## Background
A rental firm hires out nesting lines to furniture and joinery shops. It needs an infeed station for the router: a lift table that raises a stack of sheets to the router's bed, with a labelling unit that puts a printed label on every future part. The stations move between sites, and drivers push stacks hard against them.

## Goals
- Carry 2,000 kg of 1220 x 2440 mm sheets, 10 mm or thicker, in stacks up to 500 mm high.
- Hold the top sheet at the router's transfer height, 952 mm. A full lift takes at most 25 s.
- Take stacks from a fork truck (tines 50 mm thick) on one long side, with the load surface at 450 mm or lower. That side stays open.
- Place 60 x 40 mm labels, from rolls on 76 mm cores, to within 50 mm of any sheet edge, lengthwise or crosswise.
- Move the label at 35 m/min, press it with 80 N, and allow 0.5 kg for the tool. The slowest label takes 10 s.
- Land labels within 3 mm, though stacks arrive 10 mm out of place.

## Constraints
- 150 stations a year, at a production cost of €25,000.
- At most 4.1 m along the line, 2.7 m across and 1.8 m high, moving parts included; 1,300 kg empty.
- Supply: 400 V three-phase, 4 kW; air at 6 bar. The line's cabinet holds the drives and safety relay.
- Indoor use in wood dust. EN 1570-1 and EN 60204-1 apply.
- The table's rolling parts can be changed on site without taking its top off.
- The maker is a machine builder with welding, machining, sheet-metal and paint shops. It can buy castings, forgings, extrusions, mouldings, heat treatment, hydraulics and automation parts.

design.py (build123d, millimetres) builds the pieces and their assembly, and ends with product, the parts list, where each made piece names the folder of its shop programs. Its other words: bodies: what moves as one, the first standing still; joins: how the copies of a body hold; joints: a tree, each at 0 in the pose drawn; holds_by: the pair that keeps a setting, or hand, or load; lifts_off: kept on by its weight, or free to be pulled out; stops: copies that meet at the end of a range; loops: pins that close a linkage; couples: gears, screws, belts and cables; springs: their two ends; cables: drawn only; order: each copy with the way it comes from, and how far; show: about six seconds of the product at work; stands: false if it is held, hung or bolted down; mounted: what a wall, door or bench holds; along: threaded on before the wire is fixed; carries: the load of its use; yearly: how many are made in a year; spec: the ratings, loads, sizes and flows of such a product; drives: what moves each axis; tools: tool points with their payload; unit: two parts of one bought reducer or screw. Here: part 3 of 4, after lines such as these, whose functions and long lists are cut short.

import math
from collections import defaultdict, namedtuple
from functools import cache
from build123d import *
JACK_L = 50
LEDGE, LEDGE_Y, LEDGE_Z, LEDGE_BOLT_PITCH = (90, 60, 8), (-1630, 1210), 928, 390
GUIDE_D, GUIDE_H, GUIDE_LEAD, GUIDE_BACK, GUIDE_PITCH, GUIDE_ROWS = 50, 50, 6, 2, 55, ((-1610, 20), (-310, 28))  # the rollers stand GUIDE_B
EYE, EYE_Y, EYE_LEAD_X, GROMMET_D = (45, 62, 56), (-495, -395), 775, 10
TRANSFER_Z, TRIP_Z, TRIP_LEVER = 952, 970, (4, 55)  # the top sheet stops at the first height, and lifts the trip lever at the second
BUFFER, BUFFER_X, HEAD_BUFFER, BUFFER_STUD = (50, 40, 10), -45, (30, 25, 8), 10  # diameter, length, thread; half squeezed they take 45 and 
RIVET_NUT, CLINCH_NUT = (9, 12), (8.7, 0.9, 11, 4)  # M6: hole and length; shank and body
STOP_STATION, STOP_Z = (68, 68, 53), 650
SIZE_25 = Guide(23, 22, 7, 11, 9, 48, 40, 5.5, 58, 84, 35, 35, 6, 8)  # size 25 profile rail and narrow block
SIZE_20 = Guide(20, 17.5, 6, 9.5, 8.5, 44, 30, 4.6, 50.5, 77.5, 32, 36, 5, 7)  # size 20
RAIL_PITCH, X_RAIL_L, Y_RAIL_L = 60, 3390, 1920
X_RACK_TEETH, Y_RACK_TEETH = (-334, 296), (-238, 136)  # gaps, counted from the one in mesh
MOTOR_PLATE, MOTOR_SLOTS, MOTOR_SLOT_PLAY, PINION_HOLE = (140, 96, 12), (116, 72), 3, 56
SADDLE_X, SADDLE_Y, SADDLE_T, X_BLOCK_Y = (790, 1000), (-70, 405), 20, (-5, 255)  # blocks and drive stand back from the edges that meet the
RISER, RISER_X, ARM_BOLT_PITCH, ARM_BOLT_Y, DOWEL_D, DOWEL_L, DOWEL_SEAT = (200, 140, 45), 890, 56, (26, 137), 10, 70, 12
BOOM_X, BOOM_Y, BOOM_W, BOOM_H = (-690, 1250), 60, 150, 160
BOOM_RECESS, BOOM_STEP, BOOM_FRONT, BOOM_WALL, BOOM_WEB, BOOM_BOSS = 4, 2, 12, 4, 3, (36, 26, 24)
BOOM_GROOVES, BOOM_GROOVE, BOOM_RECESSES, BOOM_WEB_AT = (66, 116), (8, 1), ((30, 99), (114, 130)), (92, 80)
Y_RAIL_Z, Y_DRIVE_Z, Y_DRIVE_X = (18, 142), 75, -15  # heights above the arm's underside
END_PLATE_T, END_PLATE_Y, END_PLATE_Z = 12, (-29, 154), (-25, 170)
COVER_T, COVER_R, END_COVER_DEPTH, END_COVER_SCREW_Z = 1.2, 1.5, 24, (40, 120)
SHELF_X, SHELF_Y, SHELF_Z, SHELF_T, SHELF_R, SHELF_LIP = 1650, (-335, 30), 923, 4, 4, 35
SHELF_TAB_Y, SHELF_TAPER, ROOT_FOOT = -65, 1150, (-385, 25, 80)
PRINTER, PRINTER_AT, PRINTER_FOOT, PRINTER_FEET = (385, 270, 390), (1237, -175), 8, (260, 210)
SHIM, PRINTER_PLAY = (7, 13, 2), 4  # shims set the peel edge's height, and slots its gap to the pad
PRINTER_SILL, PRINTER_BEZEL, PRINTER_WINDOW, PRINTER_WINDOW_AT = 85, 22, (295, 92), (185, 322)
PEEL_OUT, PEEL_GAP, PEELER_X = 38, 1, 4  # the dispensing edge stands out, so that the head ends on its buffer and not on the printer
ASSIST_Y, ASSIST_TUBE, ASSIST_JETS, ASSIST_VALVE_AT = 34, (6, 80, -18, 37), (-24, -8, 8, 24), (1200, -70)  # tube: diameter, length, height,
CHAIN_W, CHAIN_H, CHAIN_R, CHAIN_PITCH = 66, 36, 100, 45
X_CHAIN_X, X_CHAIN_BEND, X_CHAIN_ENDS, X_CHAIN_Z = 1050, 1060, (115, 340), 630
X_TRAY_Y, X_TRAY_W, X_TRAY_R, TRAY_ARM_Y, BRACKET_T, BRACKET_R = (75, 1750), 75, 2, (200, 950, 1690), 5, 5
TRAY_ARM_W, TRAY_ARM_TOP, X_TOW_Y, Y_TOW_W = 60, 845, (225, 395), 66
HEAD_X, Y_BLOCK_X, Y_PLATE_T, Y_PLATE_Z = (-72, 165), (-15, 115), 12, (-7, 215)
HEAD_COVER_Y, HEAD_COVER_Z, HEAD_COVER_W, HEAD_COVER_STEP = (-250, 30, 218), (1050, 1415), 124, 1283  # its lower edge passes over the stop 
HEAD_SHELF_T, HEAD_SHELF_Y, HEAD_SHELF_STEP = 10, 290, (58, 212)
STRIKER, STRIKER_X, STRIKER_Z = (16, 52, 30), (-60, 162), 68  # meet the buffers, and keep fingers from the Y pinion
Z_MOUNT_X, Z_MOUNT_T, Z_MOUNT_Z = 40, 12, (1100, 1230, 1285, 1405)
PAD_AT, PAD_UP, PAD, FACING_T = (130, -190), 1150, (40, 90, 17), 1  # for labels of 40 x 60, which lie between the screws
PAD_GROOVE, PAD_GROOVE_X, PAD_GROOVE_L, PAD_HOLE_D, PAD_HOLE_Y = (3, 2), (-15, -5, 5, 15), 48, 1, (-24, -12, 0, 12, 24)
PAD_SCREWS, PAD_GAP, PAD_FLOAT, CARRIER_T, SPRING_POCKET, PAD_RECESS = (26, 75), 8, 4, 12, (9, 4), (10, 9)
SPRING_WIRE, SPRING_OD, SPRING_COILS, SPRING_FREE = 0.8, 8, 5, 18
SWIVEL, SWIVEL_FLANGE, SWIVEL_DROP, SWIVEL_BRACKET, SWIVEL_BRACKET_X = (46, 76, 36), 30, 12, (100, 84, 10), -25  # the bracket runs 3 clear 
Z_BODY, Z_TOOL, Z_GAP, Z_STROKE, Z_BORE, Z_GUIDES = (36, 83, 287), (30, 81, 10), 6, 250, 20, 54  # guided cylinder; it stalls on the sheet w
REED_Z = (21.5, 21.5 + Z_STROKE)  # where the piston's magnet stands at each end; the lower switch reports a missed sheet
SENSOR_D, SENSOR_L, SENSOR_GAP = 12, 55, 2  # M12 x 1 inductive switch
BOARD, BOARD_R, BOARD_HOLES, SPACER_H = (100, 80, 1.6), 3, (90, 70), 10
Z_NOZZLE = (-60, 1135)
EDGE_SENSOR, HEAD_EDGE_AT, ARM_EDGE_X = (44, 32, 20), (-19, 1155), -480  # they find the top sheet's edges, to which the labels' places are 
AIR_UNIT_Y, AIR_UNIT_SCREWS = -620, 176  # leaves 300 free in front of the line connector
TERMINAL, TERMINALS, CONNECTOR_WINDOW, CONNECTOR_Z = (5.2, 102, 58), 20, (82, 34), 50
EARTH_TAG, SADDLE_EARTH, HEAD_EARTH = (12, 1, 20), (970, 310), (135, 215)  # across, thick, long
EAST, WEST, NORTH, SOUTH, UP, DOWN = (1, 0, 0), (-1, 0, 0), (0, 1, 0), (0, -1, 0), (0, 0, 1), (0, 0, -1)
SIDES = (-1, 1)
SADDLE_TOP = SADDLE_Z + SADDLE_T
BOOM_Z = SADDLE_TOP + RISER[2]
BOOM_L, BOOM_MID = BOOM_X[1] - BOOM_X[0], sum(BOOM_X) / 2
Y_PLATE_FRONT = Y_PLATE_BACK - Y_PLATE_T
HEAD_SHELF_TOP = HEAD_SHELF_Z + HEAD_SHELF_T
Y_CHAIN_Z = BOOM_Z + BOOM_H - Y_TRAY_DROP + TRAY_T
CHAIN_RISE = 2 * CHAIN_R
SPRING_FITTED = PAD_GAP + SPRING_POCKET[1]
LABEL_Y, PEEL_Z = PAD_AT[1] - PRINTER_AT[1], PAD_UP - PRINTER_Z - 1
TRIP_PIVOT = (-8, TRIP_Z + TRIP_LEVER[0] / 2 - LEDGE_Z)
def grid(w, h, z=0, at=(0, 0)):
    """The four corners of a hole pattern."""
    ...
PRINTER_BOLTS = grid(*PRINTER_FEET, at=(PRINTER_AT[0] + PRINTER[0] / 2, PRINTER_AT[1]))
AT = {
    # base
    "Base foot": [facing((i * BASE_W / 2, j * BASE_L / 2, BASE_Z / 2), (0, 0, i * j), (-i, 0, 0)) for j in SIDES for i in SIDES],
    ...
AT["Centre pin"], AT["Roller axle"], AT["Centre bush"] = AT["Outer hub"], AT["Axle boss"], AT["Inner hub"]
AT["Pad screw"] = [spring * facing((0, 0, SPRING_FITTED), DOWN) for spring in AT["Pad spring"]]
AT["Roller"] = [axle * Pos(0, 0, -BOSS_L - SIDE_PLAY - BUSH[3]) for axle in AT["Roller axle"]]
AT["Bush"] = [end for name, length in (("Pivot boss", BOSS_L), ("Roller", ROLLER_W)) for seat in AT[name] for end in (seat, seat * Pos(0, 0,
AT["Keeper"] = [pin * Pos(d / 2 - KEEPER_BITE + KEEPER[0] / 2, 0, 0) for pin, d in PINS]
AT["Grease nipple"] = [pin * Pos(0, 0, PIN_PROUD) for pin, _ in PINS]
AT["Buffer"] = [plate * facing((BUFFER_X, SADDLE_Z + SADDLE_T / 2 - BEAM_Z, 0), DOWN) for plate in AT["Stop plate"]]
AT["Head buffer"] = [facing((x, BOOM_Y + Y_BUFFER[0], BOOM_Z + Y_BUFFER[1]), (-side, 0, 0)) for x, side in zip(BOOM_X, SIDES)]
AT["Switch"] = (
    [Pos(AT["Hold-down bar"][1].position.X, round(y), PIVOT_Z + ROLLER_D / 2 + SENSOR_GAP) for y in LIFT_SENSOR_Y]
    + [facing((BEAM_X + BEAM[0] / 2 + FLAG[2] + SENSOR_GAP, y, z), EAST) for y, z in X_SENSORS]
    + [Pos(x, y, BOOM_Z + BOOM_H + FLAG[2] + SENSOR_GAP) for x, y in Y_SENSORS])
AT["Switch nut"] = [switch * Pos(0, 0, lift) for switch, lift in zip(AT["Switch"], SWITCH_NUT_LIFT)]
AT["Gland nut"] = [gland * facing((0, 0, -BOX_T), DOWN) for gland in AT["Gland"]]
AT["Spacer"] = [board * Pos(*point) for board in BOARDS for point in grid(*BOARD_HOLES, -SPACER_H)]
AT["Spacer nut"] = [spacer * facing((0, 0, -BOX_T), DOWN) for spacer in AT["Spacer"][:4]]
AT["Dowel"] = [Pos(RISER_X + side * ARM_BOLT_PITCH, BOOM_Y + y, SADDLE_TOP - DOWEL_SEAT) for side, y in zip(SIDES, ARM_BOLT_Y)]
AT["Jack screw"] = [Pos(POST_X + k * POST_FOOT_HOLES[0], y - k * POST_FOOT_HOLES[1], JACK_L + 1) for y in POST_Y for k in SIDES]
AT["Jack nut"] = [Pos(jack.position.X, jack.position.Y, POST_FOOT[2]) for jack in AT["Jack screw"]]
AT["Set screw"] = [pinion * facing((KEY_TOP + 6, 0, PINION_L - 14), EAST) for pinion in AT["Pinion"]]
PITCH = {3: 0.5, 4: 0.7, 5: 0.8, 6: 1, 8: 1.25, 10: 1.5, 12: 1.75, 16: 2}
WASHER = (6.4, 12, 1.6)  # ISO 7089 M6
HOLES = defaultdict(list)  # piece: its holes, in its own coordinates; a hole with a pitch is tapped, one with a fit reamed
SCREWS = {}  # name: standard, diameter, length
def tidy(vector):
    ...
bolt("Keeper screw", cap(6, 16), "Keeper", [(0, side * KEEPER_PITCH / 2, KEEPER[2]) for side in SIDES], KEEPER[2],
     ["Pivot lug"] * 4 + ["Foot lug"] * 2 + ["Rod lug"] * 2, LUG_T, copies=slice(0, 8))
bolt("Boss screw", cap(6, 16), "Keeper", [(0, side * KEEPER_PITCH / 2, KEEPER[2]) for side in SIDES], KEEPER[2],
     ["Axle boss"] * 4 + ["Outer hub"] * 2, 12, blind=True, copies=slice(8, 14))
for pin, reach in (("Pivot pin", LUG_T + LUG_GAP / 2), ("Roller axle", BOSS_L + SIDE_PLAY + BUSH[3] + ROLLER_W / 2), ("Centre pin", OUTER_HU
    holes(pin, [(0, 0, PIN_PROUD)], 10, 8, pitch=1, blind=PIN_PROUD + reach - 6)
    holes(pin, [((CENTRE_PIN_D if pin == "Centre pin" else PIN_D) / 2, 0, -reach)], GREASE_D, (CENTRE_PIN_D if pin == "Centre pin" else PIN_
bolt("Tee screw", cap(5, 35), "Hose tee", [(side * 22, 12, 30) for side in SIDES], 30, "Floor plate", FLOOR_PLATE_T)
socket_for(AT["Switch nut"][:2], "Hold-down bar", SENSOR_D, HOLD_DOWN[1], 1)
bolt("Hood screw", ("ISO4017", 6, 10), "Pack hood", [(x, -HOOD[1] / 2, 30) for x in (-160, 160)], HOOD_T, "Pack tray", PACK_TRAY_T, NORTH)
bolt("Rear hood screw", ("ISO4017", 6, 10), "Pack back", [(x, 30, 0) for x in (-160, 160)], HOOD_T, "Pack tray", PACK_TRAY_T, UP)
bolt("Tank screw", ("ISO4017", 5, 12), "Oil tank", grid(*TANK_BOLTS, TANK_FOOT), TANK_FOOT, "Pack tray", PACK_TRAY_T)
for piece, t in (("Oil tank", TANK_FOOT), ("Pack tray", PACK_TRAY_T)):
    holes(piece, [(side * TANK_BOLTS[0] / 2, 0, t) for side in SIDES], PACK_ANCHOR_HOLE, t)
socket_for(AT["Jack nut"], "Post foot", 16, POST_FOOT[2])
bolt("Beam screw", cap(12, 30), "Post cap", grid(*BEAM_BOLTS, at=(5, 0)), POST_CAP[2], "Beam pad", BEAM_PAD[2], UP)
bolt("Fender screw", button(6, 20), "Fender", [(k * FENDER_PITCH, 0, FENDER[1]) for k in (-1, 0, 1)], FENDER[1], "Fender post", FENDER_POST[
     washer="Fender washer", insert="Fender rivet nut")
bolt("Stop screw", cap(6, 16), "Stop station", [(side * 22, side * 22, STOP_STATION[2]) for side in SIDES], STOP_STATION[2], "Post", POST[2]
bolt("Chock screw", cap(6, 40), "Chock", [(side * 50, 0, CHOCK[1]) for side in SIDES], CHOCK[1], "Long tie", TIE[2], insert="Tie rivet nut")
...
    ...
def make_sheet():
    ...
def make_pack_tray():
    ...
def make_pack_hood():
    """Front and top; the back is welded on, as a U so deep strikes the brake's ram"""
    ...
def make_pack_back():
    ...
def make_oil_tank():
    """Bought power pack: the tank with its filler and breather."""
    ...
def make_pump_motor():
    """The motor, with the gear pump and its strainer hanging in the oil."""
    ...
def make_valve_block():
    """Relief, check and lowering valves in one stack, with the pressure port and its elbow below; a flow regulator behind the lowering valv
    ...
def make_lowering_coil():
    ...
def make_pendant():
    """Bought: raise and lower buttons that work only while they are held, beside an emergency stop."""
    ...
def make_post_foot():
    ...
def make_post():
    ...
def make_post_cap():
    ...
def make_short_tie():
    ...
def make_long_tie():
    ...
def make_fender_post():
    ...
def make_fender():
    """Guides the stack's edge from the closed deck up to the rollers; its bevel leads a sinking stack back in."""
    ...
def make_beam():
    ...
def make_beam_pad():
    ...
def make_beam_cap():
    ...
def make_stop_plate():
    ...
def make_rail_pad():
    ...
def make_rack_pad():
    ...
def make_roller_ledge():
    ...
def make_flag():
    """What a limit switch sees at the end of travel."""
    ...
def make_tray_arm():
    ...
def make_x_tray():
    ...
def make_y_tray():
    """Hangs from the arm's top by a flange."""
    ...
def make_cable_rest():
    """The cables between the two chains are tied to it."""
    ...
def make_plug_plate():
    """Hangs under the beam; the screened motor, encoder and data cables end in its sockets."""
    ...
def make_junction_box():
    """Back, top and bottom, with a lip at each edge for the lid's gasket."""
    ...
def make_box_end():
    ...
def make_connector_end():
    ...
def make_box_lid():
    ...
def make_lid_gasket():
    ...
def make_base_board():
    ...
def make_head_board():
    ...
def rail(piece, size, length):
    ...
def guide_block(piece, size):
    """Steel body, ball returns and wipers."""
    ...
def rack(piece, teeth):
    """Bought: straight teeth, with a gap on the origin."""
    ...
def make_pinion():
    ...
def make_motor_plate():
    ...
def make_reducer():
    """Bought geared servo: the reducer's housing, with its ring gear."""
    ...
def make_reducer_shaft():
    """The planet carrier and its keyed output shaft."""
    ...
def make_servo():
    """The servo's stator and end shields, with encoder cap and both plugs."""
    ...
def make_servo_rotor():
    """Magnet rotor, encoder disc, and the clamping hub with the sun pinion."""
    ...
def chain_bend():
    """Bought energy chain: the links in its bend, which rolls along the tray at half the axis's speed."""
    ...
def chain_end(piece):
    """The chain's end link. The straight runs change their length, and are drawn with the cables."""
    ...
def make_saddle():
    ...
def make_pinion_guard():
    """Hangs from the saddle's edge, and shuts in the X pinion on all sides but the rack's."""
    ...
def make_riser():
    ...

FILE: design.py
def boom_section():
    """The arm's extrusion as corners (y, z, radius): its outline, and its four cells."""
    w, h, wall, (groove, deep) = BOOM_W, BOOM_H, BOOM_WALL, BOOM_GROOVE
    front = [point for low, high in reversed(BOOM_RECESSES) for point in ((0, high), (BOOM_RECESS, high), (BOOM_RECESS, low), (0, low))]
    top = [point for y in reversed(BOOM_GROOVES) for point in ((y + groove / 2, h), (y + groove / 2, h - deep), (y - groove / 2, h - deep), (y - groove / 2, h))]
    cells = []
    for across, face, boss in ((-1, BOOM_FRONT, BOOM_BOSS[0]), (1, w - wall, w - BOOM_BOSS[1])):
        for up, skin, shoulder in ((-1, wall, BOOM_BOSS[2]), (1, h - wall, h - BOOM_BOSS[2])):
            y, z = BOOM_WEB_AT[0] + across * BOOM_WEB / 2, BOOM_WEB_AT[1] + up * BOOM_WEB / 2
            cells.append([(y, z, 3), (y, skin, 3), (boss, skin, 3), (boss, shoulder, 3), (face, shoulder, 3), (face, z, 3)][::-across * up])
    low, high = (z + side * SIZE_20.rail_w / 2 for z, side in zip(Y_RAIL_Z, SIDES))  # the rails' reference shoulders
    return [(-BOOM_STEP, 0), (w, 0, 2), (w, h, 2), *top, (-BOOM_STEP, h), (-BOOM_STEP, high), (0, high), *front, (0, low), (-BOOM_STEP, low)], cells


def make_arm():
    outline, cells = boom_section()
    with BuildPart() as arm:
        extrude(outline_of(outline, Plane.YZ), amount=BOOM_L / 2, both=True)
        for cell in cells:
            extrude(outline_of(cell, Plane.YZ), amount=BOOM_L / 2, both=True, mode=CUT)
        drill("Arm")
    return arm.part


def make_tip_plate():
    size = (END_PLATE_Y[1] - END_PLATE_Y[0], END_PLATE_Z[1] - END_PLATE_Z[0], END_PLATE_T)
    return plate(size, "Tip plate", 3, (sum(END_PLATE_Y) / 2, sum(END_PLATE_Z) / 2))


def make_root_plate():
    """Closes the arm's root, and reaches down and forward under the printer shelf."""
    (front, back), (low, top), (toe, toe_h, heel_h) = END_PLATE_Y, END_PLATE_Z, ROOT_FOOT
    seat = SHELF_Z - SHELF_T - BOOM_Z
    corners = [(back, top, 3), (front, top, 3), (front, seat, 4), (toe, seat, 3), (toe, seat - toe_h, 8), (front, seat - heel_h), (front + heel_h, seat - heel_h, 20), (back, low)]
    with BuildPart() as part:
        extrude(outline_of(corners), amount=END_PLATE_T)
        drill("Root plate")
    return part.part


def make_end_cover():
    a, low, top = END_COVER_HALF - COVER_R - COVER_T, END_PLATE_Z[0], END_PLATE_Z[1] - COVER_R + 0.3
    corners = [(a, low), (a, top), (-a, top), (-a, low)]
    with BuildPart() as cover:
        extrude(outline_of(corners), amount=COVER_T)
        for start, end in zip(corners, corners[1:]):
            flange(start, end, END_COVER_DEPTH, COVER_T, COVER_R)
        drill("End cover")
    return cover.part


def make_printer_shelf():
    bend = SHELF_R + SHELF_T
    tab, front, back = SADDLE_X[1] + bend, SHELF_Y[0] + bend, SHELF_Y[1] - bend
    corners = [(tab, back), (tab, SHELF_TAB_Y), (tab + bend, SHELF_TAB_Y), (SHELF_TAPER, front), (SHELF_X, front), (SHELF_X, back)]
    with BuildPart() as shelf:
        extrude(outline_of(corners), amount=SHELF_T)
        flange(corners[0], corners[1], SADDLE_TOP - SHELF_Z + SHELF_T + 3, SHELF_T, SHELF_R)
        flange(corners[3], corners[4], SHELF_LIP, SHELF_T, SHELF_R, -1)
        flange(corners[5], corners[0], SHELF_LIP, SHELF_T, SHELF_R)
        screw_slots(PRINTER_BOLTS, 6, PRINTER_PLAY, SHELF_T)
        drill("Printer shelf")
    return shelf.part


def make_x_tow_bracket():
    """Draws the X chain, and carries the three X switches."""
    t = BRACKET_T
    with BuildPart() as bracket:
        folded([(t / 2, SADDLE_TOP + 3 - X_CHAIN_Z - CHAIN_RISE), (t / 2, -t / 2), (X_CHAIN_X - SADDLE_X[1] + CHAIN_W / 2, -t / 2)], t, BRACKET_R, Plane.XZ, X_TOW_Y[1] - X_TOW_Y[0])
        drill("X tow bracket")
    return bracket.part


# ---------------------------------------------------------------- printer, bought with peeler and liner rewinder
PRINTER_SPINE, ROLL_AT, RIBBONS_AT = 45, (275, 240), ((105, 325), (180, 338))


def make_printer_chassis():
    length, w, h = PRINTER
    with BuildPart() as chassis:
        peg(grid(*PRINTER_FEET, at=(length / 2, 0)), 26, PRINTER_FOOT)
        slab(length, w, PRINTER_SILL - PRINTER_FOOT, 8, (length / 2, 0), PRINTER_FOOT)
        block((PRINTER_BEZEL, length), (PRINTER_SPINE, w / 2 - 2), (PRINTER_SILL, h - 2))  # electronics and power supply
        block((0, PRINTER_BEZEL), about(w), (PRINTER_SILL, h))
        block((0, PRINTER_BEZEL), (14 - w / 2, PRINTER_SPINE), (PRINTER_SILL + 25, PEEL_Z + 45), CUT)  # label outlet
        extrude(outline_of([(0, PRINTER_SILL), (0, h), (-16, h - 110), (-16, PRINTER_SILL + 70)], Plane.XZ.offset(-w / 2)), amount=w / 2 - PRINTER_SPINE, dir=SOUTH)
        extrude(outline_of([(length, PRINTER_SILL), (length + 28, PRINTER_SILL + 110, 60), (length + 28, h - 60, 60), (length, h)], Plane.XZ), amount=w / 2, both=True)
        block((20, 80), (LABEL_Y - 70, PRINTER_SPINE), (PEEL_Z + 2, PEEL_Z + 36))  # print head
        block((PEELER_X, 30), (LABEL_Y - 70, PRINTER_SPINE), (PRINTER_SILL + 25, PEEL_Z - 26))  # peeler
        block((1 - PEEL_OUT, 18), (LABEL_Y - 45, PRINTER_SPINE), (PEEL_Z - 4, PEEL_Z - 1))  # dispensing edge
        for (x, z), d in (((30, PEEL_Z - 12), 22), (ROLL_AT, 76), *((spool, 25) for spool in RIBBONS_AT), ((110, 135), 60)):
            peg([(x, PRINTER_SPINE, z)], d, 120, SOUTH)  # platen, roll hanger, ribbon spindles, rewinder
        drill("Printer chassis")
    return chassis.part


def make_printer_cover():
    length, w, h = PRINTER
    with BuildPart() as cover:
        extrude(outline_of([(-w / 2, PRINTER_SILL), (w / 2, PRINTER_SILL), (w / 2, h, 2), (-w / 2, h, 8)], Plane.YZ.offset(PRINTER_BEZEL)), amount=length - PRINTER_BEZEL)
        extrude(outline_of([(2 - w / 2, PRINTER_SILL), (w / 2 - 2, PRINTER_SILL), (w / 2 - 2, h - 2), (2 - w / 2, h - 2, 6)], Plane.YZ), amount=length, mode=CUT)
        with BuildSketch(Plane.XZ):
            with Locations(PRINTER_WINDOW_AT):
                RectangleRounded(*PRINTER_WINDOW, 6)
            with Locations((length / 2, PRINTER_SILL)):
                RectangleRounded(150, 60, 10)  # grip
        extrude(amount=w, mode=CUT)
    return cover.part


def make_printer_window():
    with BuildPart() as pane:
        with BuildSketch(Plane.XZ.offset(PRINTER[1] / 2 - 2)), Locations(PRINTER_WINDOW_AT):
            RectangleRounded(*PRINTER_WINDOW, 6)
        extrude(amount=2)
    return pane.part


def make_printer_display():
    with BuildPart() as display:
        lean = Plane((-8, (PRINTER[1] / 2 + PRINTER_SPINE) / 2, PRINTER[2] - 55), x_dir=SOUTH, z_dir=(-110, 0, 16))
        with BuildSketch(lean):
            RectangleRounded(70, 85, 4)
        extrude(amount=2)
    return display.part


def make_label_roll():
    """The roll on its 76 mm core, and the web that runs over the peel edge."""
    with BuildPart() as roll:
        with BuildSketch(Plane.XZ.offset(-LABEL_Y)):
            with Locations(ROLL_AT):
                Circle(100)
                Circle(38, mode=CUT)
            web = [(ROLL_AT[0] - 95, -1), (ROLL_AT[0] - 95, 0), (-PEEL_OUT, 0), (-PEEL_OUT, -5), (PEELER_X, -26), (PEELER_X, -25), (1 - PEEL_OUT, -4.4), (1 - PEEL_OUT, -1)]
            Polygon(*[(x, PEEL_Z + z) for x, z in web], align=None)
        extrude(amount=33, both=True)
    return roll.part


def make_ribbon():
    with BuildPart() as ribbon:
        with BuildSketch(Plane.XZ.offset(-LABEL_Y)):
            with Locations(*RIBBONS_AT):
                Circle(32)
                Circle(12.5, mode=CUT)
            with Locations((sum(x for x, _ in RIBBONS_AT) / 2, sum(z for _, z in RIBBONS_AT) / 2)):
                Rectangle(30, 1)
        extrude(amount=55, both=True)
    return ribbon.part


def make_assist_tube():
    """Bought: under the dispensing edge, its jets blow the label up against the pad as it is fed."""
    d, length, height, reach = ASSIST_TUBE
    with BuildPart() as tube:
        extrude(outline_of([(-80, 0), (-30, 0), (-12, 30), (-12, 42), (-26, 42), (-44, 6), (-80, 6)], Plane.XZ), amount=8, both=True)
        peg([(height, 0, reach)], d, length, SOUTH)
        peg([(height, 8, reach)], 9, 12, NORTH)
        peg([(height, 20, reach)], d - 2, length + 18, SOUTH, CUT)
        peg([(height, LABEL_Y - ASSIST_Y + y, reach) for y in ASSIST_JETS], 1, d, (1, 0, 1), CUT)
        drill("Assist tube")
    return tube.part


# ---------------------------------------------------------------- head
def make_y_plate():
    with BuildPart() as part:
        slab(HEAD_X[1] - HEAD_X[0], Y_PLATE_Z[1] - Y_PLATE_Z[0], Y_PLATE_T, 3, (sum(HEAD_X) / 2, sum(Y_PLATE_Z) / 2))
        peg([(Y_DRIVE_X, Y_DRIVE_Z, 0)], PINION_HOLE, Y_PLATE_T, mode=CUT)
        drill("Y plate")
    return part.part


def make_striker():
    return plate(STRIKER, "Striker")


def make_head_shelf():
    (left, right), (step_x, step_y) = HEAD_X, HEAD_SHELF_STEP
    corners = [(left, Y_PLATE_FRONT, 3), (right, Y_PLATE_FRONT, 3), (right, HEAD_SHELF_Y, 8), (step_x, HEAD_SHELF_Y, 8), (step_x, step_y, 4), (left, step_y, 3)]
    with BuildPart() as shelf:
        extrude(outline_of(corners), amount=HEAD_SHELF_T)
        drill("Head shelf")
    return shelf.part


def make_z_mount():
    low, chin, step, top = Z_MOUNT_Z
    front = HEAD_COVER_Y[0] + COVER_T
    corners = [(Y_PLATE_FRONT, low, 3), (Y_PLATE_FRONT, step, 3), (Y_PLATE_FRONT - 120, top, 20), (front, top, 5), (front, chin, 5), (PAD_AT[1] + 50, chin - 40, 30), (Z_NOZZLE[0] - 35, low, 15)]
    with BuildPart() as mount:
        extrude(outline_of(corners), amount=Z_MOUNT_T)
        drill("Z mount")
    return mount.part


def make_head_cover():
    """An L that reaches over the arm; open toward the printer and below."""
    bend = COVER_R + COVER_T
    front, waist, back = HEAD_COVER_Y[0] + bend, HEAD_COVER_Y[1], HEAD_COVER_Y[2] - bend
    low, top = HEAD_COVER_Z[0], HEAD_COVER_Z[1] - bend
    corners = [(back, HEAD_COVER_STEP), (back, top), (front, top), (front, low), (waist, low, 5), (waist, HEAD_COVER_STEP, 5)]
    with BuildPart() as cover:
        extrude(outline_of(corners), amount=COVER_T)
        for start, end in zip(corners, corners[1:4]):
            flange(start, end, HEAD_COVER_W, COVER_T, COVER_R)
        drill("Head cover")
    return cover.part


def make_y_tow_bracket():
    t, top = BRACKET_T, Y_CHAIN_Z + CHAIN_RISE - HEAD_SHELF_TOP
    with BuildPart() as bracket:
        folded([(48, t / 2), (6, t / 2), (6, top - t / 2), (-34, top - t / 2)], t, BRACKET_R, Plane.XZ, Y_TOW_W)
        drill("Y tow bracket")
    return bracket.part


def make_z_cylinder():
    """Bought: the guided cylinder's body, with two reed switches, and flow controls of which the lower has a pilot check valve."""
    w, d, h = Z_BODY
    with BuildPart() as body:
        slab(w, d, h, 2)
        peg([(0, side * Z_GUIDES / 2, 0) for side in SIDES], 12.06, h, mode=CUT)
        turned([(0, 0), (5.03, 0), (5.03, 14), (Z_BORE / 2, 14), (Z_BORE / 2, 29 + Z_STROKE), (0, 29 + Z_STROKE)], CUT)
        peg([(0, d / 2, z) for z in (12, h - 12)], 12, 20, NORTH)
        for z in REED_Z:
            block((w / 2, w / 2 + 4), about(5), (z - 11, z + 11))
        drill("Z cylinder")
    return body.part


def make_z_rod():
    """The tool plate with its piston and guide rods."""
    piston = Z_TOOL[2] + Z_GAP + 14.5 + Z_STROKE
    with BuildPart() as rod:
        slab(*Z_TOOL, 2)
        peg([(0, side * Z_GUIDES / 2, 0) for side in SIDES], 12, Z_BODY[2] + 48)
        peg([(0, 0, 0)], 10, piston)
        peg([(0, 0, piston)], Z_BORE - 0.06, 14)
        drill("Z rod")
    return rod.part


def make_swivel_bracket():
    with BuildPart() as bracket:
        slab(*SWIVEL_BRACKET, 4, (SWIVEL_BRACKET_X, 0))
        Hole(SWIVEL_FLANGE / 2 + 1, SWIVEL_BRACKET[2])
        drill("Swivel bracket")
    return bracket.part


def make_swivel_body():
    with BuildPart() as body:
        slab(*SWIVEL, 3)
        turned([(0, 0), (7.03, 0), (7.03, 10), (12, 10), (12, 26), (0, 26)], CUT)
        peg([(0, side * 25, SWIVEL[2]) for side in SIDES], 10, 16)
        drill("Swivel body")
    return body.part


def make_swivel_table():
    face = -SWIVEL_BRACKET[2] - SWIVEL_DROP
    with BuildPart() as table:
        turned([(0, face), (SWIVEL_FLANGE / 2, face), (SWIVEL_FLANGE / 2, -0.2), (7, -0.2), (7, 10.1), (11.9, 10.1), (11.9, 25.8), (0, 25.8)])
        drill("Swivel table")
    return table.part

def make_pad_carrier():
    return plate((*PAD[:2], CARRIER_T), "Pad carrier", 4)


def make_pad():
    """Vacuum reaches the facing's holes by the channels in its underside."""
    w, deep = PAD_GROOVE
    with BuildPart() as pad:
        slab(*PAD, 4)
        with BuildSketch():
            with Locations(*[(x, 0) for x in PAD_GROOVE_X]):
                SlotCenterToCenter(PAD_GROOVE_L, w, rotation=90)
            Rectangle(PAD_GROOVE_X[-1] - PAD_GROOVE_X[0], w)
        extrude(amount=deep, mode=CUT)
        drill("Pad")
    return pad.part


def make_pad_facing():
    """Thin aluminium with a non-stick face, on which the label slides into place."""
    with BuildPart() as layer:
        slab(*PAD[:2], FACING_T, 4)
        peg([(x, y, 0) for x in PAD_GROOVE_X for y in PAD_HOLE_Y], PAD_HOLE_D, FACING_T, mode=CUT)
        peg(grid(*PAD_SCREWS), PAD_RECESS[0], FACING_T, mode=CUT)
    return layer.part


def make_pad_spring():
    """The room that the fitted coil takes"""
    with BuildPart() as spring:
        with BuildSketch():
            Circle(SPRING_OD / 2)
            Circle(SPRING_OD / 2 - SPRING_WIRE, mode=CUT)
        extrude(amount=SPRING_FITTED)
    return spring.part


# ---------------------------------------------------------------- small bought parts, to their catalogue sizes
HEADS = {  # across, high, key
    "ISO4762": {3: (5.5, 3, 2.5), 4: (7, 4, 3), 5: (8.5, 5, 4), 6: (10, 6, 5), 8: (13, 8, 6), 10: (16, 10, 8), 12: (18, 12, 10)},
    "ISO7380": {4: (7.6, 2.2, 2.5), 5: (9.5, 2.75, 3), 6: (10.5, 3.3, 4)},
    "ISO4017": {5: (8, 3.5, 0), 6: (10, 4, 0), 10: (16, 6.4, 0), 16: (24, 10, 0)},
}


@cache
def screw(standard, m, length):
    across, high, key = HEADS[standard][m]
    with BuildPart() as part:
        peg([(0, 0, -length)], m, length)
        if standard == "ISO4017":
            hexagon(across, 0, high)
        elif standard == "ISO7380":
            turned([(0, 0), (across / 2, 0), (across / 2, 0.15 * high), (0.43 * across, 0.5 * high), (0.26 * across + 0.1, high), (0, high)])
        else:
            Cylinder(across / 2, high, align=LOW)
        if key:
            hexagon(key, 0.45 * high, high, CUT)
    return part.part


def nut(m, flats, high):
    with BuildPart() as part:
        hexagon(flats, 0, high)
        Hole(m / 2)
    return part.part


def round_part(profile, key=None):
    """A bought part that is a body of revolution, with a hexagon (flats, z, height) added or, if the height is negative, sunk."""
    with BuildPart() as part:
        turned([(0, profile[0][1]), *profile, (0, profile[-1][1])])
        if key:
            hexagon(*key, Mode.ADD if key[2] > 0 else CUT)
    return part.part


def buffer(d, length, m):
    return round_part([(m / 2, -BUFFER_STUD), (m / 2, 0), (d / 2, 0), (d / 2, length - 3), (d / 2 - 3, length)])


def ring(bore, outside, t):
    with BuildPart() as part:
        Cylinder(outside / 2, t, align=LOW)
        Hole(bore / 2)
    return part.part


def rivet_nut():
    """Flush with the wall; its thin head and the fold behind the wall are left off"""
    with BuildPart() as part:
        peg([(0, 0, 0)], *RIVET_NUT, DOWN)
        Hole(3)
    return part.part


def make_clinch_nut():
    shank, deep, body, high = CLINCH_NUT
    with BuildPart() as part:
        turned([(3, -deep), (shank / 2, -deep), (shank / 2, 0), (body / 2, 0), (body / 2, high), (3, high)])
    return part.part


def make_earth_tag():
    across, t, length = EARTH_TAG
    with BuildPart() as tag:
        Cylinder(across / 2, t, align=LOW)
        block((0, length - 8), about(5), (0, t))
        peg([(length - 9, 0, 3)], 5.5, 9, EAST)
        drill("Earth tag")
    return tag.part


def make_stop_station():
    """The enclosure, with the gland for its cable below."""
    with BuildPart() as station:
        slab(*STOP_STATION, 6)
        peg([(-STOP_STATION[0] / 2, 0, STOP_STATION[2] / 2)], 19, 22, WEST)
        drill("Stop station")
    return station.part


def make_grommet():
    r, t = GROMMET_D / 2, LEDGE[2]
    with BuildPart() as grommet:
        turned([(2.5, 2), (r + 1.5, 2), (r + 1.5, 0), (r, 0), (r, -t), (r + 0.5, -t), (r - 0.5, -t - 3), (2.5, -t - 3)])
    return grommet.part


def make_pad_fitting():
    with BuildPart() as fitting:
        turned([(1.25, -4), (2.5, -4), (2.5, 0), (4, 0), (4, 5), (5, 5), (5, 18), (3, 18), (3, 6), (1.25, 6)])
    return fitting.part


def make_spacer():
    with BuildPart() as spacer:
        hexagon(5.5, 0, SPACER_H)
        peg([(0, 0, -6)], 3, 6)
        peg([(0, 0, SPACER_H - 7)], 3, 7, mode=CUT)
    return spacer.part


def make_gland():
    with BuildPart() as gland:
        turned([(0, -8), (8, -8), (8, 1), (7.6, 1), (7.6, 5.5), (10.6, 5.5), (10.6, 19), (7.6, 25), (0, 25)])
        hexagon(19, 0, 3.5)
        peg([(0, 0, -8)], 10, 33, mode=CUT)
    return gland.part


def make_stack_sensor():
    """A light sensor that finds the top sheet's edge."""
    w, d, h = EYE
    with BuildPart() as sensor:
        slab(w, d, 14, 3)
        slab(w, d - 24, h, 3)
        peg([(-w / 2, 0, TRANSFER_Z - LEDGE_Z + side * 10) for side in SIDES], 14, 4, WEST)
        drill("Stack sensor")
    return sensor.part


def make_trip_switch():
    """Opens the pump contactor's coil circuit, by force, when the stack lifts its lever."""
    w, d, h = EYE
    with BuildPart() as switch:
        slab(w, d, 14, 3)
        slab(w, d - 24, h, 3)
        block((-w / 2, TRIP_PIVOT[0] + 9), about(10.2), (TRIP_PIVOT[1] - 9, h), CUT)
        peg([(TRIP_PIVOT[0], -15, TRIP_PIVOT[1])], 6.06, 30, NORTH, CUT)
        drill("Trip switch")
    return switch.part


def make_trip_lever():
    with BuildPart() as lever:
        Cylinder(3, 29.8)
        Cylinder(7, 10)
        peg([(0, 0, 0)], *TRIP_LEVER, EAST)
    return lever.part


def make_edge_sensor():
    """A laser spot that looks straight down."""
    with BuildPart() as sensor:
        slab(*EDGE_SENSOR, 2)
        peg([(0, -EDGE_SENSOR[1] / 2, EDGE_SENSOR[2] / 2)], 12, 2, SOUTH)
        drill("Edge sensor")
    return sensor.part


def make_terminal_strip():
    with BuildPart() as strip:
        block(about(135), about(35), (0, 2))
        with GridLocations(TERMINAL[0], 0, TERMINALS, 1):
            Box(TERMINAL[0] - 0.2, *TERMINAL[1:], align=LOW)
        drill("Terminal strip")
    return strip.part


def make_line_connector():
    """Size 16B housing, keyed, for the cable from the line's cabinet."""
    with BuildPart() as connector:
        slab(113, 43, 4, 3)
        slab(93, 43, 28, 5)
        slab(78, 28, 20, 2, z=-20)
        block(about(83), about(33), (12, 28), CUT)
        drill("Line connector")
    return connector.part


def make_air_unit():
    """Filter, regulator and pressure switch on their bracket."""
    with BuildPart() as unit:
        slab(AIR_UNIT_SCREWS + 20, 40, 4, 4)
        block(about(50), about(44), (4, 54))
        peg([(0, -22, 32)], 38, 85, SOUTH)
        peg([(0, 22, 32)], 34, 50, NORTH)
        peg([(0, 0, 54)], 40, 18)
        drill("Air unit")
    return unit.part


def make_shut_off_valve():
    """At the G1/4 inlet: vents the station for service, and takes a padlock."""
    with BuildPart() as valve:
        block((-65, -25), about(40), (12, 52))
        peg([(-45, 20, 32)], 16, 12, NORTH)
        block((-62, -28), (32, 46), (26, 38))
        peg([(-65, 0, 32)], 17, 10, WEST)
    return valve.part


def make_dump_valve():
    """Vents all that follows it through its silencer as soon as its coil is off, and fills it again slowly."""
    with BuildPart() as valve:
        block((25, 70), about(44), (12, 54))
        block((35, 60), (22, 60), (20, 46))
        peg([(48, -22, 32)], 18, 40, SOUTH)
        peg([(70, side * 10, 32) for side in SIDES], 14, 10, EAST)
    return valve.part


def make_assist_valve():
    with BuildPart() as valve:
        slab(22, 60, 5, 2)
        block(about(18), about(36), (5, 45))
        drill("Assist valve")
    return valve.part


def make_valve_island():
    """Z, swivel, vacuum and the jet that clears dust from the sheet; a regulator holds Z's down stroke to 2 bar."""
    with BuildPart() as island:
        slab(96, 60, 18, 2)
        with GridLocations(17, 0, 4, 1):
            Box(16, 58, 52, align=LOW)
        peg([(-1.5 * 17, 0, 52)], 14, 16)
        drill("Valve island")
    return island.part


def make_ejector():
    """Vacuum ejector with filter and vacuum switch."""
    with BuildPart() as ejector:
        slab(22, 60, 5, 2)
        block(about(20), about(36), (5, 58))
        peg([(0, 0, 58)], 16, 30)
        drill("Ejector")
    return ejector.part


def make_air_nozzle():
    with BuildPart() as nozzle:
        slab(32, 22, 16, 2)
        peg([(0, 0, 8)], 8, 85, SOUTH)
        drill("Air nozzle")
    return nozzle.part


GUIDE_ROLLER = [(4, -LEDGE[2]), (4, 0), (9, 0), (9, 1), (GUIDE_D / 2 - GUIDE_LEAD, 1), (GUIDE_D / 2, 1 + 2 * GUIDE_LEAD), (GUIDE_D / 2, GUIDE_H - 2), (GUIDE_D / 2 - 3, GUIDE_H + 1)]
MOTOR_SOCKET = [(10, -8), (10, 0), (13, 0), (13, 14), (11.5, 14), (11.5, 28)]
SIGNAL_SOCKET = [(8, -8), (8, 0), (9.5, 0), (9.5, 6), (6, 6), (6, 18)]
SWITCH = [(SENSOR_D / 2, 0), (SENSOR_D / 2, SENSOR_L), (4, SENSOR_L), (4, SENSOR_L + 8)]
NIPPLE = [(5, -5.5), (5, 0), (2.2, 5), (2.2, 7), (3.2, 9), (2, 11.5)]
STOP_BUTTON = [(r, STOP_STATION[2] + z) for r, z in ((15, 0), (15, 12), (9, 12), (9, 20), (20, 20), (20, 28), (12, 34))]
GREASER = [(2, -20), (2, -8), (5, -8), (5, 0), (14, 0), (14, 34), (6, 34), (6, 175), (13, 178), (13, 222), (5, 226), (5, 296)]
SHOULDER = SPRING_FITTED + PAD[2] - PAD_RECESS[1]
SHOULDER_SCREW = [(2, -7), (2, 0), (2.5, 0), (2.5, SHOULDER), (4.5, SHOULDER), (4.5, SHOULDER + 4)]
DOWEL = [(DOWEL_D / 2 - 1, 0), (DOWEL_D / 2, 1), (DOWEL_D / 2, DOWEL_L - 1), (DOWEL_D / 2 - 1, DOWEL_L)]


def copies(name, part=None):
    """A piece at each of its places; a screw follows from its size."""
    part = part or screw(*SCREWS[name])
    return [place * part for place in AT[name]]


if __name__ == "__main__":
    assembly = Compound(children=[
        *copies("Base foot", make_base_foot()),  # Base foot
        *copies("Base side", make_base_side()),  # Base side
        *copies("Base end", make_base_end()),  # Base end
        *copies("Floor plate", make_floor_plate()),  # Floor plate
        *copies("Hold-down bar", make_hold_down_bar()),  # Hold-down bar
        *copies("Stop post", make_stop_post()),  # Stop post
        *copies("Lifting loop", make_lifting_loop()),  # Lifting loop
        *copies("Hose tee", make_hose_tee()),  # Hose tee
        *copies("Pivot lug", make_pivot_lug()),  # Pivot lug
        *copies("Arm plate", make_arm_plate()),  # Arm plate
        *copies("Arm strip", make_arm_strip()),  # Arm strip
        *copies("Pivot boss", make_pivot_boss()),  # Pivot boss
        *copies("Axle boss", make_axle_boss()),  # Axle boss
        *copies("Outer hub", make_outer_hub()),  # Outer hub
        *copies("Inner hub", make_inner_hub()),  # Inner hub
        *copies("Foot doubler", make_foot_doubler()),  # Foot doubler
        *copies("Centre doubler", make_centre_doubler()),  # Centre doubler
        *copies("Foot tube", make_foot_tube()),  # Foot tube
        *copies("Centre tube", make_centre_tube()),  # Centre tube
        *copies("Tie tube", make_tie_tube()),  # Tie tube
        *copies("Foot lug", make_foot_lug()),  # Foot lug
        *copies("Rod lug", make_rod_lug()),  # Rod lug
        *copies("Cylinder barrel", make_cylinder_barrel()),  # Cylinder barrel
        *copies("Cylinder rod", make_cylinder_rod()),  # Cylinder rod
        *copies("Pivot pin", make_pivot_pin()),  # Pivot pin
        *copies("Deck plate", make_deck_plate()),  # Deck plate
        *copies("Deck side", make_deck_side()),  # Deck side
        *copies("Deck end", make_deck_end()),  # Deck end
        *copies("Deck cross tube", make_deck_cross_tube()),  # Deck cross tube
        *copies("Deck rib", make_deck_rib()),  # Deck rib
        *copies("Deck track", make_deck_track()),  # Deck track
        *copies("Bearer", make_bearer()),  # Bearer
        *copies("Bearer cap", make_bearer_cap()),  # Bearer cap
        *copies("Sheet", make_sheet()),  # Sheet
        *copies("Top sheet", make_sheet()),  # Top sheet
        *copies("Pack tray", make_pack_tray()),  # Pack tray
        *copies("Pack hood", make_pack_hood()),  # Pack hood
        *copies("Pack back", make_pack_back()),  # Pack back
        *copies("Oil tank", make_oil_tank()),  # Oil tank
        *copies("Pump motor", make_pump_motor()),  # Pump motor
        *copies("Valve block", make_valve_block()),  # Valve block
        *copies("Lowering coil", make_lowering_coil()),  # Lowering coil
        *copies("Pendant", make_pendant()),  # Pendant
        *copies("Pendant button", round_part(STOP_BUTTON)),  # Pendant button
        *copies("Post foot", make_post_foot()),  # Post foot
        *copies("Post", make_post()),  # Post
        *copies("Post cap", make_post_cap()),  # Post cap
        *copies("Short tie", make_short_tie()),  # Short tie
        *copies("Long tie", make_long_tie()),  # Long tie
        *copies("Chock", make_chock()),  # Chock
        *copies("Stop station", make_stop_station()),  # Stop station
        *copies("Stop button", round_part(STOP_BUTTON)),  # Stop button
        *copies("Fender post", make_fender_post()),  # Fender post
        *copies("Fender", make_fender()),  # Fender
        *copies("Beam", make_beam()),  # Beam
        *copies("Beam pad", make_beam_pad()),  # Beam pad
        *copies("Beam cap", make_beam_cap()),  # Beam cap
        *copies("Stop plate", make_stop_plate()),  # Stop plate
        *copies("Rail pad", make_rail_pad()),  # Rail pad
        *copies("Rack pad", make_rack_pad()),  # Rack pad
        *copies("X rail", rail("X rail", SIZE_25, X_RAIL_L)),  # X rail
        *copies("X rack", rack("X rack", X_RACK_TEETH)),  # X rack
        *copies("Roller ledge", make_roller_ledge()),  # Roller ledge
        *copies("Guide roller", round_part(GUIDE_ROLLER, (5, GUIDE_H + 1, -5))),  # Guide roller
        *copies("Stack sensor", make_stack_sensor()),  # Stack sensor
        *copies("Trip switch", make_trip_switch()),  # Trip switch
        *copies("Trip lever", make_trip_lever()),  # Trip lever
        *copies("Grommet", make_grommet()),  # Grommet
        *copies("Flag", make_flag()),  # Flag
        *copies("Tray arm", make_tray_arm()),  # Tray arm
        *copies("X tray", make_x_tray()),  # X tray
        *copies("X chain bend", chain_bend()),  # X chain bend
        *copies("X chain end", chain_end("X chain end")),  # X chain end
        *copies("Junction box", make_junction_box()),  # Junction box
        *copies("Connector end", make_connector_end()),  # Connector end
        *copies("Box end", make_box_end()),  # Box end
        *copies("Box lid", make_box_lid()),  # Box lid
        *copies("Lid gasket", make_lid_gasket()),  # Lid gasket
        *copies("Lid spacer", ring(*SHIM)),  # Lid spacer
        *copies("Terminal strip", make_terminal_strip()),  # Terminal strip
        *copies("Line connector", make_line_connector()),  # Line connector
        *copies("Gland", make_gland()),  # Gland
        *copies("Earth tag", make_earth_tag()),  # Earth tag
        *copies("Air unit", make_air_unit()),  # Air unit
        *copies("Shut-off valve", make_shut_off_valve()),  # Shut-off valve
        *copies("Dump valve", make_dump_valve()),  # Dump valve
        *copies("Plug plate", make_plug_plate()),  # Plug plate
        *copies("Motor socket", round_part(MOTOR_SOCKET, (25, 0, 5))),  # Motor socket
        *copies("Signal socket", round_part(SIGNAL_SOCKET, (19, 0, 4))),  # Signal socket
        *copies("Base board", make_base_board()),  # Base board
        *copies("X block", guide_block("X block", SIZE_25)),  # X block
        *copies("Saddle", make_saddle()),  # Saddle
        *copies("Pinion guard", make_pinion_guard()),  # Pinion guard
        *copies("Riser", make_riser()),  # Riser
        *copies("Arm", make_arm()),  # Arm
        *copies("Y rail", rail("Y rail", SIZE_20, Y_RAIL_L)),  # Y rail
        *copies("Y rack", rack("Y rack", Y_RACK_TEETH)),  # Y rack
        *copies("Tip plate", make_tip_plate()),  # Tip plate
        *copies("Root plate", make_root_plate()),  # Root plate
        *copies("End cover", make_end_cover()),  # End cover
        *copies("Printer shelf", make_printer_shelf()),  # Printer shelf
        *copies("Printer shim", ring(*SHIM)),  # Printer shim
        *copies("Printer chassis", make_printer_chassis()),  # Printer chassis
        *copies("Printer cover", make_printer_cover()),  # Printer cover
        *copies("Printer window", make_printer_window()),  # Printer window
        *copies("Printer display", make_printer_display()),  # Printer display
        *copies("Label roll", make_label_roll()),  # Label roll
        *copies("Ribbon", make_ribbon()),  # Ribbon
        *copies("Assist tube", make_assist_tube()),  # Assist tube
        *copies("Assist valve", make_assist_valve()),  # Assist valve
        *copies("X tow bracket", make_x_tow_bracket()),  # X tow bracket
        *copies("Cable rest", make_cable_rest()),  # Cable rest
        *copies("Y tray", make_y_tray()),  # Y tray
        *copies("Y chain bend", chain_bend()),  # Y chain bend
        *copies("Y chain end", chain_end("Y chain end")),  # Y chain end
        *copies("Motor plate", make_motor_plate()),  # Motor plate
        *copies("Reducer", make_reducer()),  # Reducer
        *copies("Reducer shaft", make_reducer_shaft()),  # Reducer shaft
        *copies("Servo", make_servo()),  # Servo
        *copies("Servo rotor", make_servo_rotor()),  # Servo rotor
        *copies("Pinion", make_pinion()),  # Pinion
        *copies("Y block", guide_block("Y block", SIZE_20)),  # Y block
        *copies("Y plate", make_y_plate()),  # Y plate
        *copies("Striker", make_striker()),  # Striker
        *copies("Head shelf", make_head_shelf()),  # Head shelf
        *copies("Z mount", make_z_mount()),  # Z mount
        *copies("Head cover", make_head_cover()),  # Head cover
        *copies("Y tow bracket", make_y_tow_bracket()),  # Y tow bracket
        *copies("Head board", make_head_board()),  # Head board
        *copies("Valve island", make_valve_island()),  # Valve island
        *copies("Ejector", make_ejector()),  # Ejector
        *copies("Greaser", round_part(GREASER)),  # Greaser
        *copies("Air nozzle", make_air_nozzle()),  # Air nozzle
        *copies("Edge sensor", make_edge_sensor()),  # Edge sensor
        *copies("Z cylinder", make_z_cylinder()),  # Z cylinder
        *copies("Z rod", make_z_rod()),  # Z rod
        *copies("Swivel bracket", make_swivel_bracket()),  # Swivel bracket
        *copies("Swivel body", make_swivel_body()),  # Swivel body
        *copies("Swivel table", make_swivel_table()),  # Swivel table
        *copies("Pad carrier", make_pad_carrier()),  # Pad carrier
        *copies("Pad", make_pad()),  # Pad
        *copies("Pad facing", make_pad_facing()),  # Pad facing
        *copies("Pad spring", make_pad_spring()),  # Pad spring
        *copies("Pad fitting", make_pad_fitting()),  # Pad fitting
        *copies("Centre pin", make_centre_pin()),  # Centre pin
        *copies("Roller axle", make_roller_axle()),  # Roller axle
        *copies("Centre bush", make_centre_bush()),  # Centre bush
        *copies("Pad screw", round_part(SHOULDER_SCREW, (3, SHOULDER + 4, -2.5))),  # Pad screw
        *copies("Roller", make_roller()),  # Roller
        *copies("Bush", make_bush()),  # Bush
        *copies("Keeper", make_keeper()),  # Keeper
        *copies("Grease nipple", round_part(NIPPLE, (11, 0, 5))),  # Grease nipple
        *copies("Buffer", buffer(*BUFFER)),  # Buffer
        *copies("Head buffer", buffer(*HEAD_BUFFER)),  # Head buffer
        *copies("Switch", round_part(SWITCH)),  # Switch
        *copies("Switch nut", nut(SENSOR_D, 18, 6)),  # Switch nut
        *copies("Gland nut", nut(16, 22, 5)),  # Gland nut
        *copies("Spacer", make_spacer()),  # Spacer
        *copies("Spacer nut", nut(3, 5.5, 2.4)),  # Spacer nut
        *copies("Dowel", round_part(DOWEL)),  # Dowel
        *copies("Jack screw", screw("ISO4017", 16, JACK_L)),  # Jack screw
        *copies("Jack nut", nut(16, 24, 14.8)),  # Jack nut
        *copies("Set screw", round_part([(3, -6), (3, 0)], (3, 0, -3))),  # Set screw
        *copies("Keeper screw"),  # Keeper screw
        *copies("Boss screw"),  # Boss screw
        *copies("Tee screw"),  # Tee screw
        *copies("Hood screw"),  # Hood screw
        *copies("Rear hood screw"),  # Rear hood screw
        *copies("Tank screw"),  # Tank screw
        *copies("Beam screw"),  # Beam screw
        *copies("Fender screw"),  # Fender screw
        *copies("Fender washer", ring(*WASHER)),  # Fender washer
        *copies("Fender rivet nut", rivet_nut()),  # Fender rivet nut
        *copies("Post rivet nut", rivet_nut()),  # Post rivet nut
        *copies("Stop screw"),  # Stop screw
        *copies("Chock screw"),  # Chock screw
        *copies("Tie rivet nut", rivet_nut()),  # Tie rivet nut
        *copies("Stop plate screw"),  # Stop plate screw
        *copies("X rail screw"),  # X rail screw
        *copies("X rack screw"),  # X rack screw
        *copies("Ledge screw"),  # Ledge screw
        *copies("Beam rivet nut", rivet_nut()),  # Beam rivet nut
        *copies("Stack sensor screw"),  # Stack sensor screw
        *copies("Flag screw"),  # Flag screw
        *copies("Arm flag screw"),  # Arm flag screw
        *copies("Tray arm screw"),  # Tray arm screw
        *copies("X tray screw"),  # X tray screw
        *copies("Air unit screw"),  # Air unit screw
        *copies("Plug plate screw"),  # Plug plate screw
        *copies("Box screw"),  # Box screw
        *copies("Lid screw"),  # Lid screw
        *copies("Clinch nut", make_clinch_nut()),  # Clinch nut
        *copies("Terminal screw"),  # Terminal screw
        *copies("Terminal nut", nut(4, 7, 3.2)),  # Terminal nut
        *copies("Connector screw"),  # Connector screw
        *copies("Connector nut", nut(4, 7, 3.2)),  # Connector nut
        *copies("Earth screw"),  # Earth screw
        *copies("Earth nut", nut(6, 10, 5.2)),  # Earth nut
        *copies("X block screw"),  # X block screw
        *copies("Arm screw"),  # Arm screw
        *copies("Guard screw"),  # Guard screw
        *copies("Cable rest screw"),  # Cable rest screw
        *copies("Y rail screw"),  # Y rail screw
        *copies("Y rack screw"),  # Y rack screw
        *copies("Tip screw"),  # Tip screw
        *copies("Root screw"),  # Root screw
        *copies("End cover screw"),  # End cover screw
        *copies("Second end cover screw"),  # Second end cover screw
        *copies("Shelf screw"),  # Shelf screw
        *copies("Shelf tab screw"),  # Shelf tab screw
        *copies("Printer screw"),  # Printer screw
        *copies("Printer washer", ring(*WASHER)),  # Printer washer
        *copies("Assist screw"),  # Assist screw
        *copies("Assist valve screw"),  # Assist valve screw
        *copies("X tow screw"),  # X tow screw
        *copies("Y tray screw"),  # Y tray screw
        *copies("X chain screw"),  # X chain screw
        *copies("Chain nut", nut(5, 8, 4.7)),  # Chain nut
        *copies("X chain tow screw"),  # X chain tow screw
        *copies("Y chain screw"),  # Y chain screw
        *copies("Y chain tow screw"),  # Y chain tow screw
        *copies("Reducer screw"),  # Reducer screw
        *copies("X mesh screw"),  # X mesh screw

        *copies("X mesh washer", ring(*WASHER)),  # X mesh washer
        *copies("Y mesh screw"),  # Y mesh screw
        *copies("Y mesh washer", ring(*WASHER)),  # Y mesh washer
        *copies("Y block screw"),  # Y block screw
        *copies("Striker screw"),  # Striker screw
        *copies("Z mount screw"),  # Z mount screw
        *copies("Head shelf screw"),  # Head shelf screw
        *copies("Cover screw"),  # Cover screw
        *copies("Cover top screw"),  # Cover top screw
        *copies("Cover front screw"),  # Cover front screw
        *copies("Y tow screw"),  # Y tow screw
        *copies("Valve screw"),  # Valve screw
        *copies("Ejector screw"),  # Ejector screw
        *copies("Nozzle screw"),  # Nozzle screw
        *copies("Edge sensor screw"),  # Edge sensor screw
        *copies("Z cylinder screw"),  # Z cylinder screw
        *copies("Bracket screw"),  # Bracket screw
        *copies("Swivel screw"),  # Swivel screw
        *copies("Carrier screw"),  # Carrier screw
        *copies("Board screw"),  # Board screw
    ])

# ---------------------------------------------------------------- the product
WHITE, YELLOW, ALUMINIUM = "#e6e6e2 paint", "#e3c01c paint", "aluminium"
S235, S355, DC01, AL6061 = "mild steel S235", "structural steel S355", "steel DC01", "aluminium 6061-T6"
MADE = {
    (S235, WHITE): ["Base foot", "Base end", "Floor plate", "Hold-down bar", "Stop post", "Lifting loop", "Arm strip", "Deck plate", "Deck cross tube", "Deck rib",
                    "Bearer", "Bearer cap", "Post foot", "Post", "Post cap", "Short tie", "Long tie", "Beam", "Beam pad", "Beam cap", "Rail pad", "Rack pad",
                    "Roller ledge", "Tray arm", "Saddle", "Printer shelf", "X tow bracket", "Cable rest", "Fender post"],
    (S355, WHITE): ["Base side", "Deck track", "Pivot lug", "Arm plate", "Foot doubler", "Centre doubler", "Pivot boss", "Axle boss", "Outer hub", "Inner hub", "Foot tube", "Centre tube", "Tie tube", "Foot lug", "Rod lug"],
    (S235, YELLOW): ["Deck side", "Deck end", "Pack tray", "Pack hood", "Pack back", "Chock"],
    (S235, "zinc steel"): ["Keeper", "Stop plate", "Y tow bracket", "Plug plate"],
    (DC01, WHITE): ["Head cover", "End cover", "X tray", "Y tray", "Junction box", "Box end", "Connector end", "Box lid", "Pinion guard"],
    (DC01, "zinc steel"): ["Flag"],
    ("steel C45", "steel"): ["Pivot pin", "Roller axle", "Roller"],
    ("alloy steel 42CrMo4", "steel"): ["Centre pin"],
    ("alloy steel 42CrMo4", "blackened steel"): ["Pinion"],
    ("phosphor bronze", "bronze"): ["Bush", "Centre bush"],
    ("aluminium 6063-T6", "#e2e2dc paint"): ["Arm"],
    (AL6061, ALUMINIUM): ["Riser", "Tip plate", "Root plate", "Motor plate", "Y plate", "Striker", "Head shelf", "Z mount", "Swivel bracket", "Pad carrier", "Pad"],
    ("HDPE", "black plastic"): ["Fender"],
    ("aluminium 5052-H32", "dark grey paint"): ["Pad facing"],
    ("foam", "black rubber"): ["Lid gasket"],
    ("spring steel", "steel"): ["Pad spring"],
    ("FR4", "green plastic"): ["Base board", "Head board"],
}
CYLINDER = "hydraulic cylinder 80/45 x 150, single-acting, 16 MPa, with burst valve"
POWER_PACK = "hydraulic power pack 400 V 2.2 kW, 4.2 L/min, 16 MPa, 10 L, with 24 V lowering valve and pressure-compensated lowering flow regulator 4 L/min"
GEARED_SERVO = "AC servo motor 750 W 2.4 Nm 3000 rpm with 17-bit encoder and planetary reducer 10:1"
LABEL_PRINTER = "thermal transfer label printer 230 V 120 W with extended dispensing edge, liner rewinder and applicator port"
X_CHAIN, Y_CHAIN = "energy chain 26 x 54, radius 100, 1980 long, with separators", "energy chain 26 x 54, radius 100, 1485 long, with separators"
GUIDED_CYLINDER, ROTARY_TABLE = f"guided air cylinder {Z_BORE} x {Z_STROKE} with reed switches and pilot check valve", "rotary air cylinder with table, 90 degrees, 1 Nm"
STOP = "emergency stop station 68 x 68, two NC contacts, 24 V"
HAND_CONTROL = "pendant station 24 V, two hold-to-run buttons and emergency stop with two NC contacts"
TRIP = "limit switch with rod lever and return spring, positive opening NC contact, 24 V 3 A"
AIR_SET = "air service unit G1/4: lockable shut-off valve, filter regulator, pressure switch, soft-start dump valve 24 V 2 W"
WALLS = ("Post", "Fender", "Tie", "Beam")
BOUGHT = {  # name in the catalogue, finish, grams, and the stud (diameter, pitch, from z, to z) if it has one
    "Cylinder barrel": (CYLINDER, WHITE, 9500), "Cylinder rod": (CYLINDER, "chrome", 6500),
    "Hose tee": ("hydraulic tee block G3/8", "zinc steel", 500),
    "Oil tank": (POWER_PACK, "#45453f paint", 13000), "Pump motor": (POWER_PACK, "#45453f paint", 17000),
    "Valve block": (POWER_PACK, ALUMINIUM, 4000), "Lowering coil": (POWER_PACK, "black plastic", 400),
    "X rail": (f"profile rail size 25 x {X_RAIL_L}", "steel", 10900), "X block": ("ball guide block size 25", "steel", 510),
    "Y rail": ("profile rail size 20 x 1920", "steel", 4250), "Y block": ("ball guide block size 20", "steel", 300),
    "X rack": ("hardened gear rack module 1.5, 17 x 17 x 2969", "steel", 5950), "Y rack": ("hardened gear rack module 1.5, 17 x 17 x 1762", "blackened steel", 3600),
    "Servo": (GEARED_SERVO, "black paint", 1900), "Servo rotor": (GEARED_SERVO, "steel", 800),
    "Reducer": (GEARED_SERVO, ALUMINIUM, 1600), "Reducer shaft": (GEARED_SERVO, "steel", 600),
    "X chain bend": (X_CHAIN, "black plastic", 280), "X chain end": (X_CHAIN, "black plastic", 25), "Y chain bend": (Y_CHAIN, "black plastic", 280), "Y chain end": (Y_CHAIN, "black plastic", 25),
    "Guide roller": ("nylon guide roller 50 x 50 on an M8 stud", "white plastic", 140, (8, 1.25, 0, -LEDGE[2])),
    **{name: (f"polyurethane buffer {d} x {length} M{m}", "#e0c030 plastic", grams, (m, PITCH[m], 0, -BUFFER_STUD))
       for name, (d, length, m), grams in (("Buffer", BUFFER, 130), ("Head buffer", HEAD_BUFFER, 32))},
    "Switch": ("inductive proximity switch M12, 4 mm, 24 V PNP, normally closed", "nickel", 30, (SENSOR_D, 1, SENSOR_L, 0)),
    "Stack sensor": ("photoelectric sensor 24 V PNP, normally closed", "black plastic", 120),
    "Trip switch": (TRIP, "black plastic", 160), "Trip lever": (TRIP, "blackened steel", 21),
    "Edge sensor": ("laser distance sensor 24 V PNP, 100 to 300 mm, class 1", "black plastic", 45),
    "Grease nipple": ("grease nipple DIN 71412 M10x1", "zinc steel", 7, (10, 1, 0, -5.5)),
    "Grommet": ("rubber grommet for a 10 mm hole in an 8 mm wall", "black rubber", 1),
    "Greaser": ("spring grease cup with indicator stem M10x1", "blackened steel", 300, (10, 1, 0, -8)),
    "Printer chassis": (LABEL_PRINTER, "#2c2c30 plastic", 11300), "Printer cover": (LABEL_PRINTER, "#b4b6be paint", 2400), "Printer window": (LABEL_PRINTER, "clear", 60),
    "Printer display": (LABEL_PRINTER, "#c8dcec plastic", 40), "Label roll": (LABEL_PRINTER, "#f0ece0 plastic", 900), "Ribbon": (LABEL_PRINTER, "#b08840 plastic", 300),  # roll and ribbon are refills
    "Z cylinder": (GUIDED_CYLINDER, ALUMINIUM, 1570), "Z rod": (GUIDED_CYLINDER, "chrome", 870),
    "Swivel body": (ROTARY_TABLE, ALUMINIUM, 280), "Swivel table": (ROTARY_TABLE, ALUMINIUM, 70),
    "Valve island": ("valve island, four 5/2 solenoid valves 24 V 1 W, one with a pressure regulator", "#505458 plastic", 500),
    "Ejector": ("vacuum ejector with filter and vacuum switch 24 V", "black plastic", 120),
    "Air nozzle": ("air jet nozzle with block", ALUMINIUM, 40),
    "Assist tube": ("air-assist tube for a label dispenser, four jets, with holder", ALUMINIUM, 50), "Assist valve": ("2/2 solenoid air valve 24 V 1 W with throttle", "black plastic", 70),
    "Air unit": (AIR_SET, "#505458 plastic", 500), "Shut-off valve": (AIR_SET, "red plastic", 150), "Dump valve": (AIR_SET, "#505458 plastic", 350),
    "Pad screw": ("shoulder screw 5 x 20 M4", "blackened steel", 5, (4, 0.7, 0, -7)),
    "Pad fitting": ("push-in fitting M5 for 6 mm tube", "nickel", 4, (5, 0.8, 0, -4)),
    "Spacer": ("hexagon spacer M3 x 10, male and female", "brass", 2, (3, 0.5, 0, -6)),
    "Terminal strip": ("terminal strip, 20 triple-deck spring terminals 500 V 20 A, with earth terminals and a partition", "grey plastic", 420),
    "Line connector": ("heavy-duty connector 16B, power and signal inserts, 500 V 16 A", "grey paint", 300),
    "Motor socket": ("screened motor connector M23, keyed, 630 V 20 A, panel thread M20x1.5", "nickel", 70, (20, 1.5, 0, -8)),
    "Signal socket": ("screened signal connector M12, 8 poles, keyed, panel thread M16x1.5", "nickel", 20, (16, 1.5, 0, -8)),
    "Stop station": (STOP, "#e3c01c plastic", 130), "Stop button": (STOP, "red plastic", 60),
    "Pendant": (HAND_CONTROL, "#e3c01c plastic", 380), "Pendant button": (HAND_CONTROL, "red plastic", 60),
    "Gland nut": ("gland lock nut M16x1.5", "nickel", 6), "Earth tag": ("ring terminal M6 for 4 mm2", "nickel", 2),
    "Printer shim": ("shim rings DIN 988 7 x 13, four of 0.5", "steel", 2), "Lid spacer": ("spacer ring 7 x 13 x 2", "zinc steel", 2),
    **{f"{wall} rivet nut": ("rivet nut M6, knurled, with thin head", "zinc steel", 3) for wall in WALLS},
}
STANDARD = {
    **{f"{where} washer": "ISO7089 M6" for where in ("Fender", "Printer", "X mesh", "Y mesh")},
    "Spacer nut": "ISO4032 M3", "Terminal nut": "ISO4032 M4", "Connector nut": "ISO4032 M4", "Chain nut": "ISO4032 M5", "Earth nut": "ISO4032 M6", "Clinch nut": "CLINCH M6",
    "Jack screw": f"ISO4017 M16x{JACK_L}", "Jack nut": "ISO4032 M16", "Switch nut": "ISO4035 M12x1", "Dowel": f"ISO2338 {DOWEL_D}x{DOWEL_L}", "Set screw": "ISO4026 M6x6",
    "Gland": "GLAND M16",  # each has an insert with a hole for each of its cables, which is drawn as one bore
}


def thread(male, d, pitch, start, end):
    return {"male": male, "d": d, "pitch": pitch, "from": start, "to": end}


def tapped(piece):
    return [thread(False, h.d, h.pitch, *(tidy(Vector(h.at) + Vector(h.along) * depth) for depth in (h.head[1] if h.head else 0, h.depth))) for h in HOLES[piece] if h.pitch]


def bought(piece, name, finish, grams, stud=None):
    threads = tapped(piece) + ([thread(True, *stud[:2], (0, 0, stud[2]), (0, 0, stud[3]))] if stud else [])
    return {"bought": name, "finish": finish, "grams": grams, "threads": threads}


PIECES = {
    **{name: {"folder": name.lower().replace(" ", "_").replace("-", "_"), "material": material, "finish": finish, "threads": tapped(name)}
       for (material, finish), names in MADE.items() for name in names},
    **{name: bought(name, *entry) for name, entry in BOUGHT.items()},
    **{name: {"bought": f"{standard} M{m}x{length}"} for name, (standard, m, length) in SCREWS.items()},
    **{name: {"bought": standard} for name, standard in STANDARD.items()},
    **{name: {"bought": "faced plywood sheet 1220 x 2440 x 25", "material": "plywood", "finish": finish, "grams": 50000, "prop": True}
       for name, finish in (("Sheet", "plywood"), ("Top sheet", "#8c443c paint"))},
}
PIECES["Grommet"]["material"] = "rubber"
PIECES["Spacer"]["threads"].append(thread(False, 3, 0.5, (0, 0, SPACER_H), (0, 0, SPACER_H - 7)))
PIECES["Gland nut"]["threads"].append(thread(False, 16, 1.5, (0, 0, 0), (0, 0, 5)))
for wall in WALLS:
    PIECES[f"{wall} rivet nut"]["threads"].append(thread(False, 6, 1, (0, 0, 0), (0, 0, -RIVET_NUT[1])))
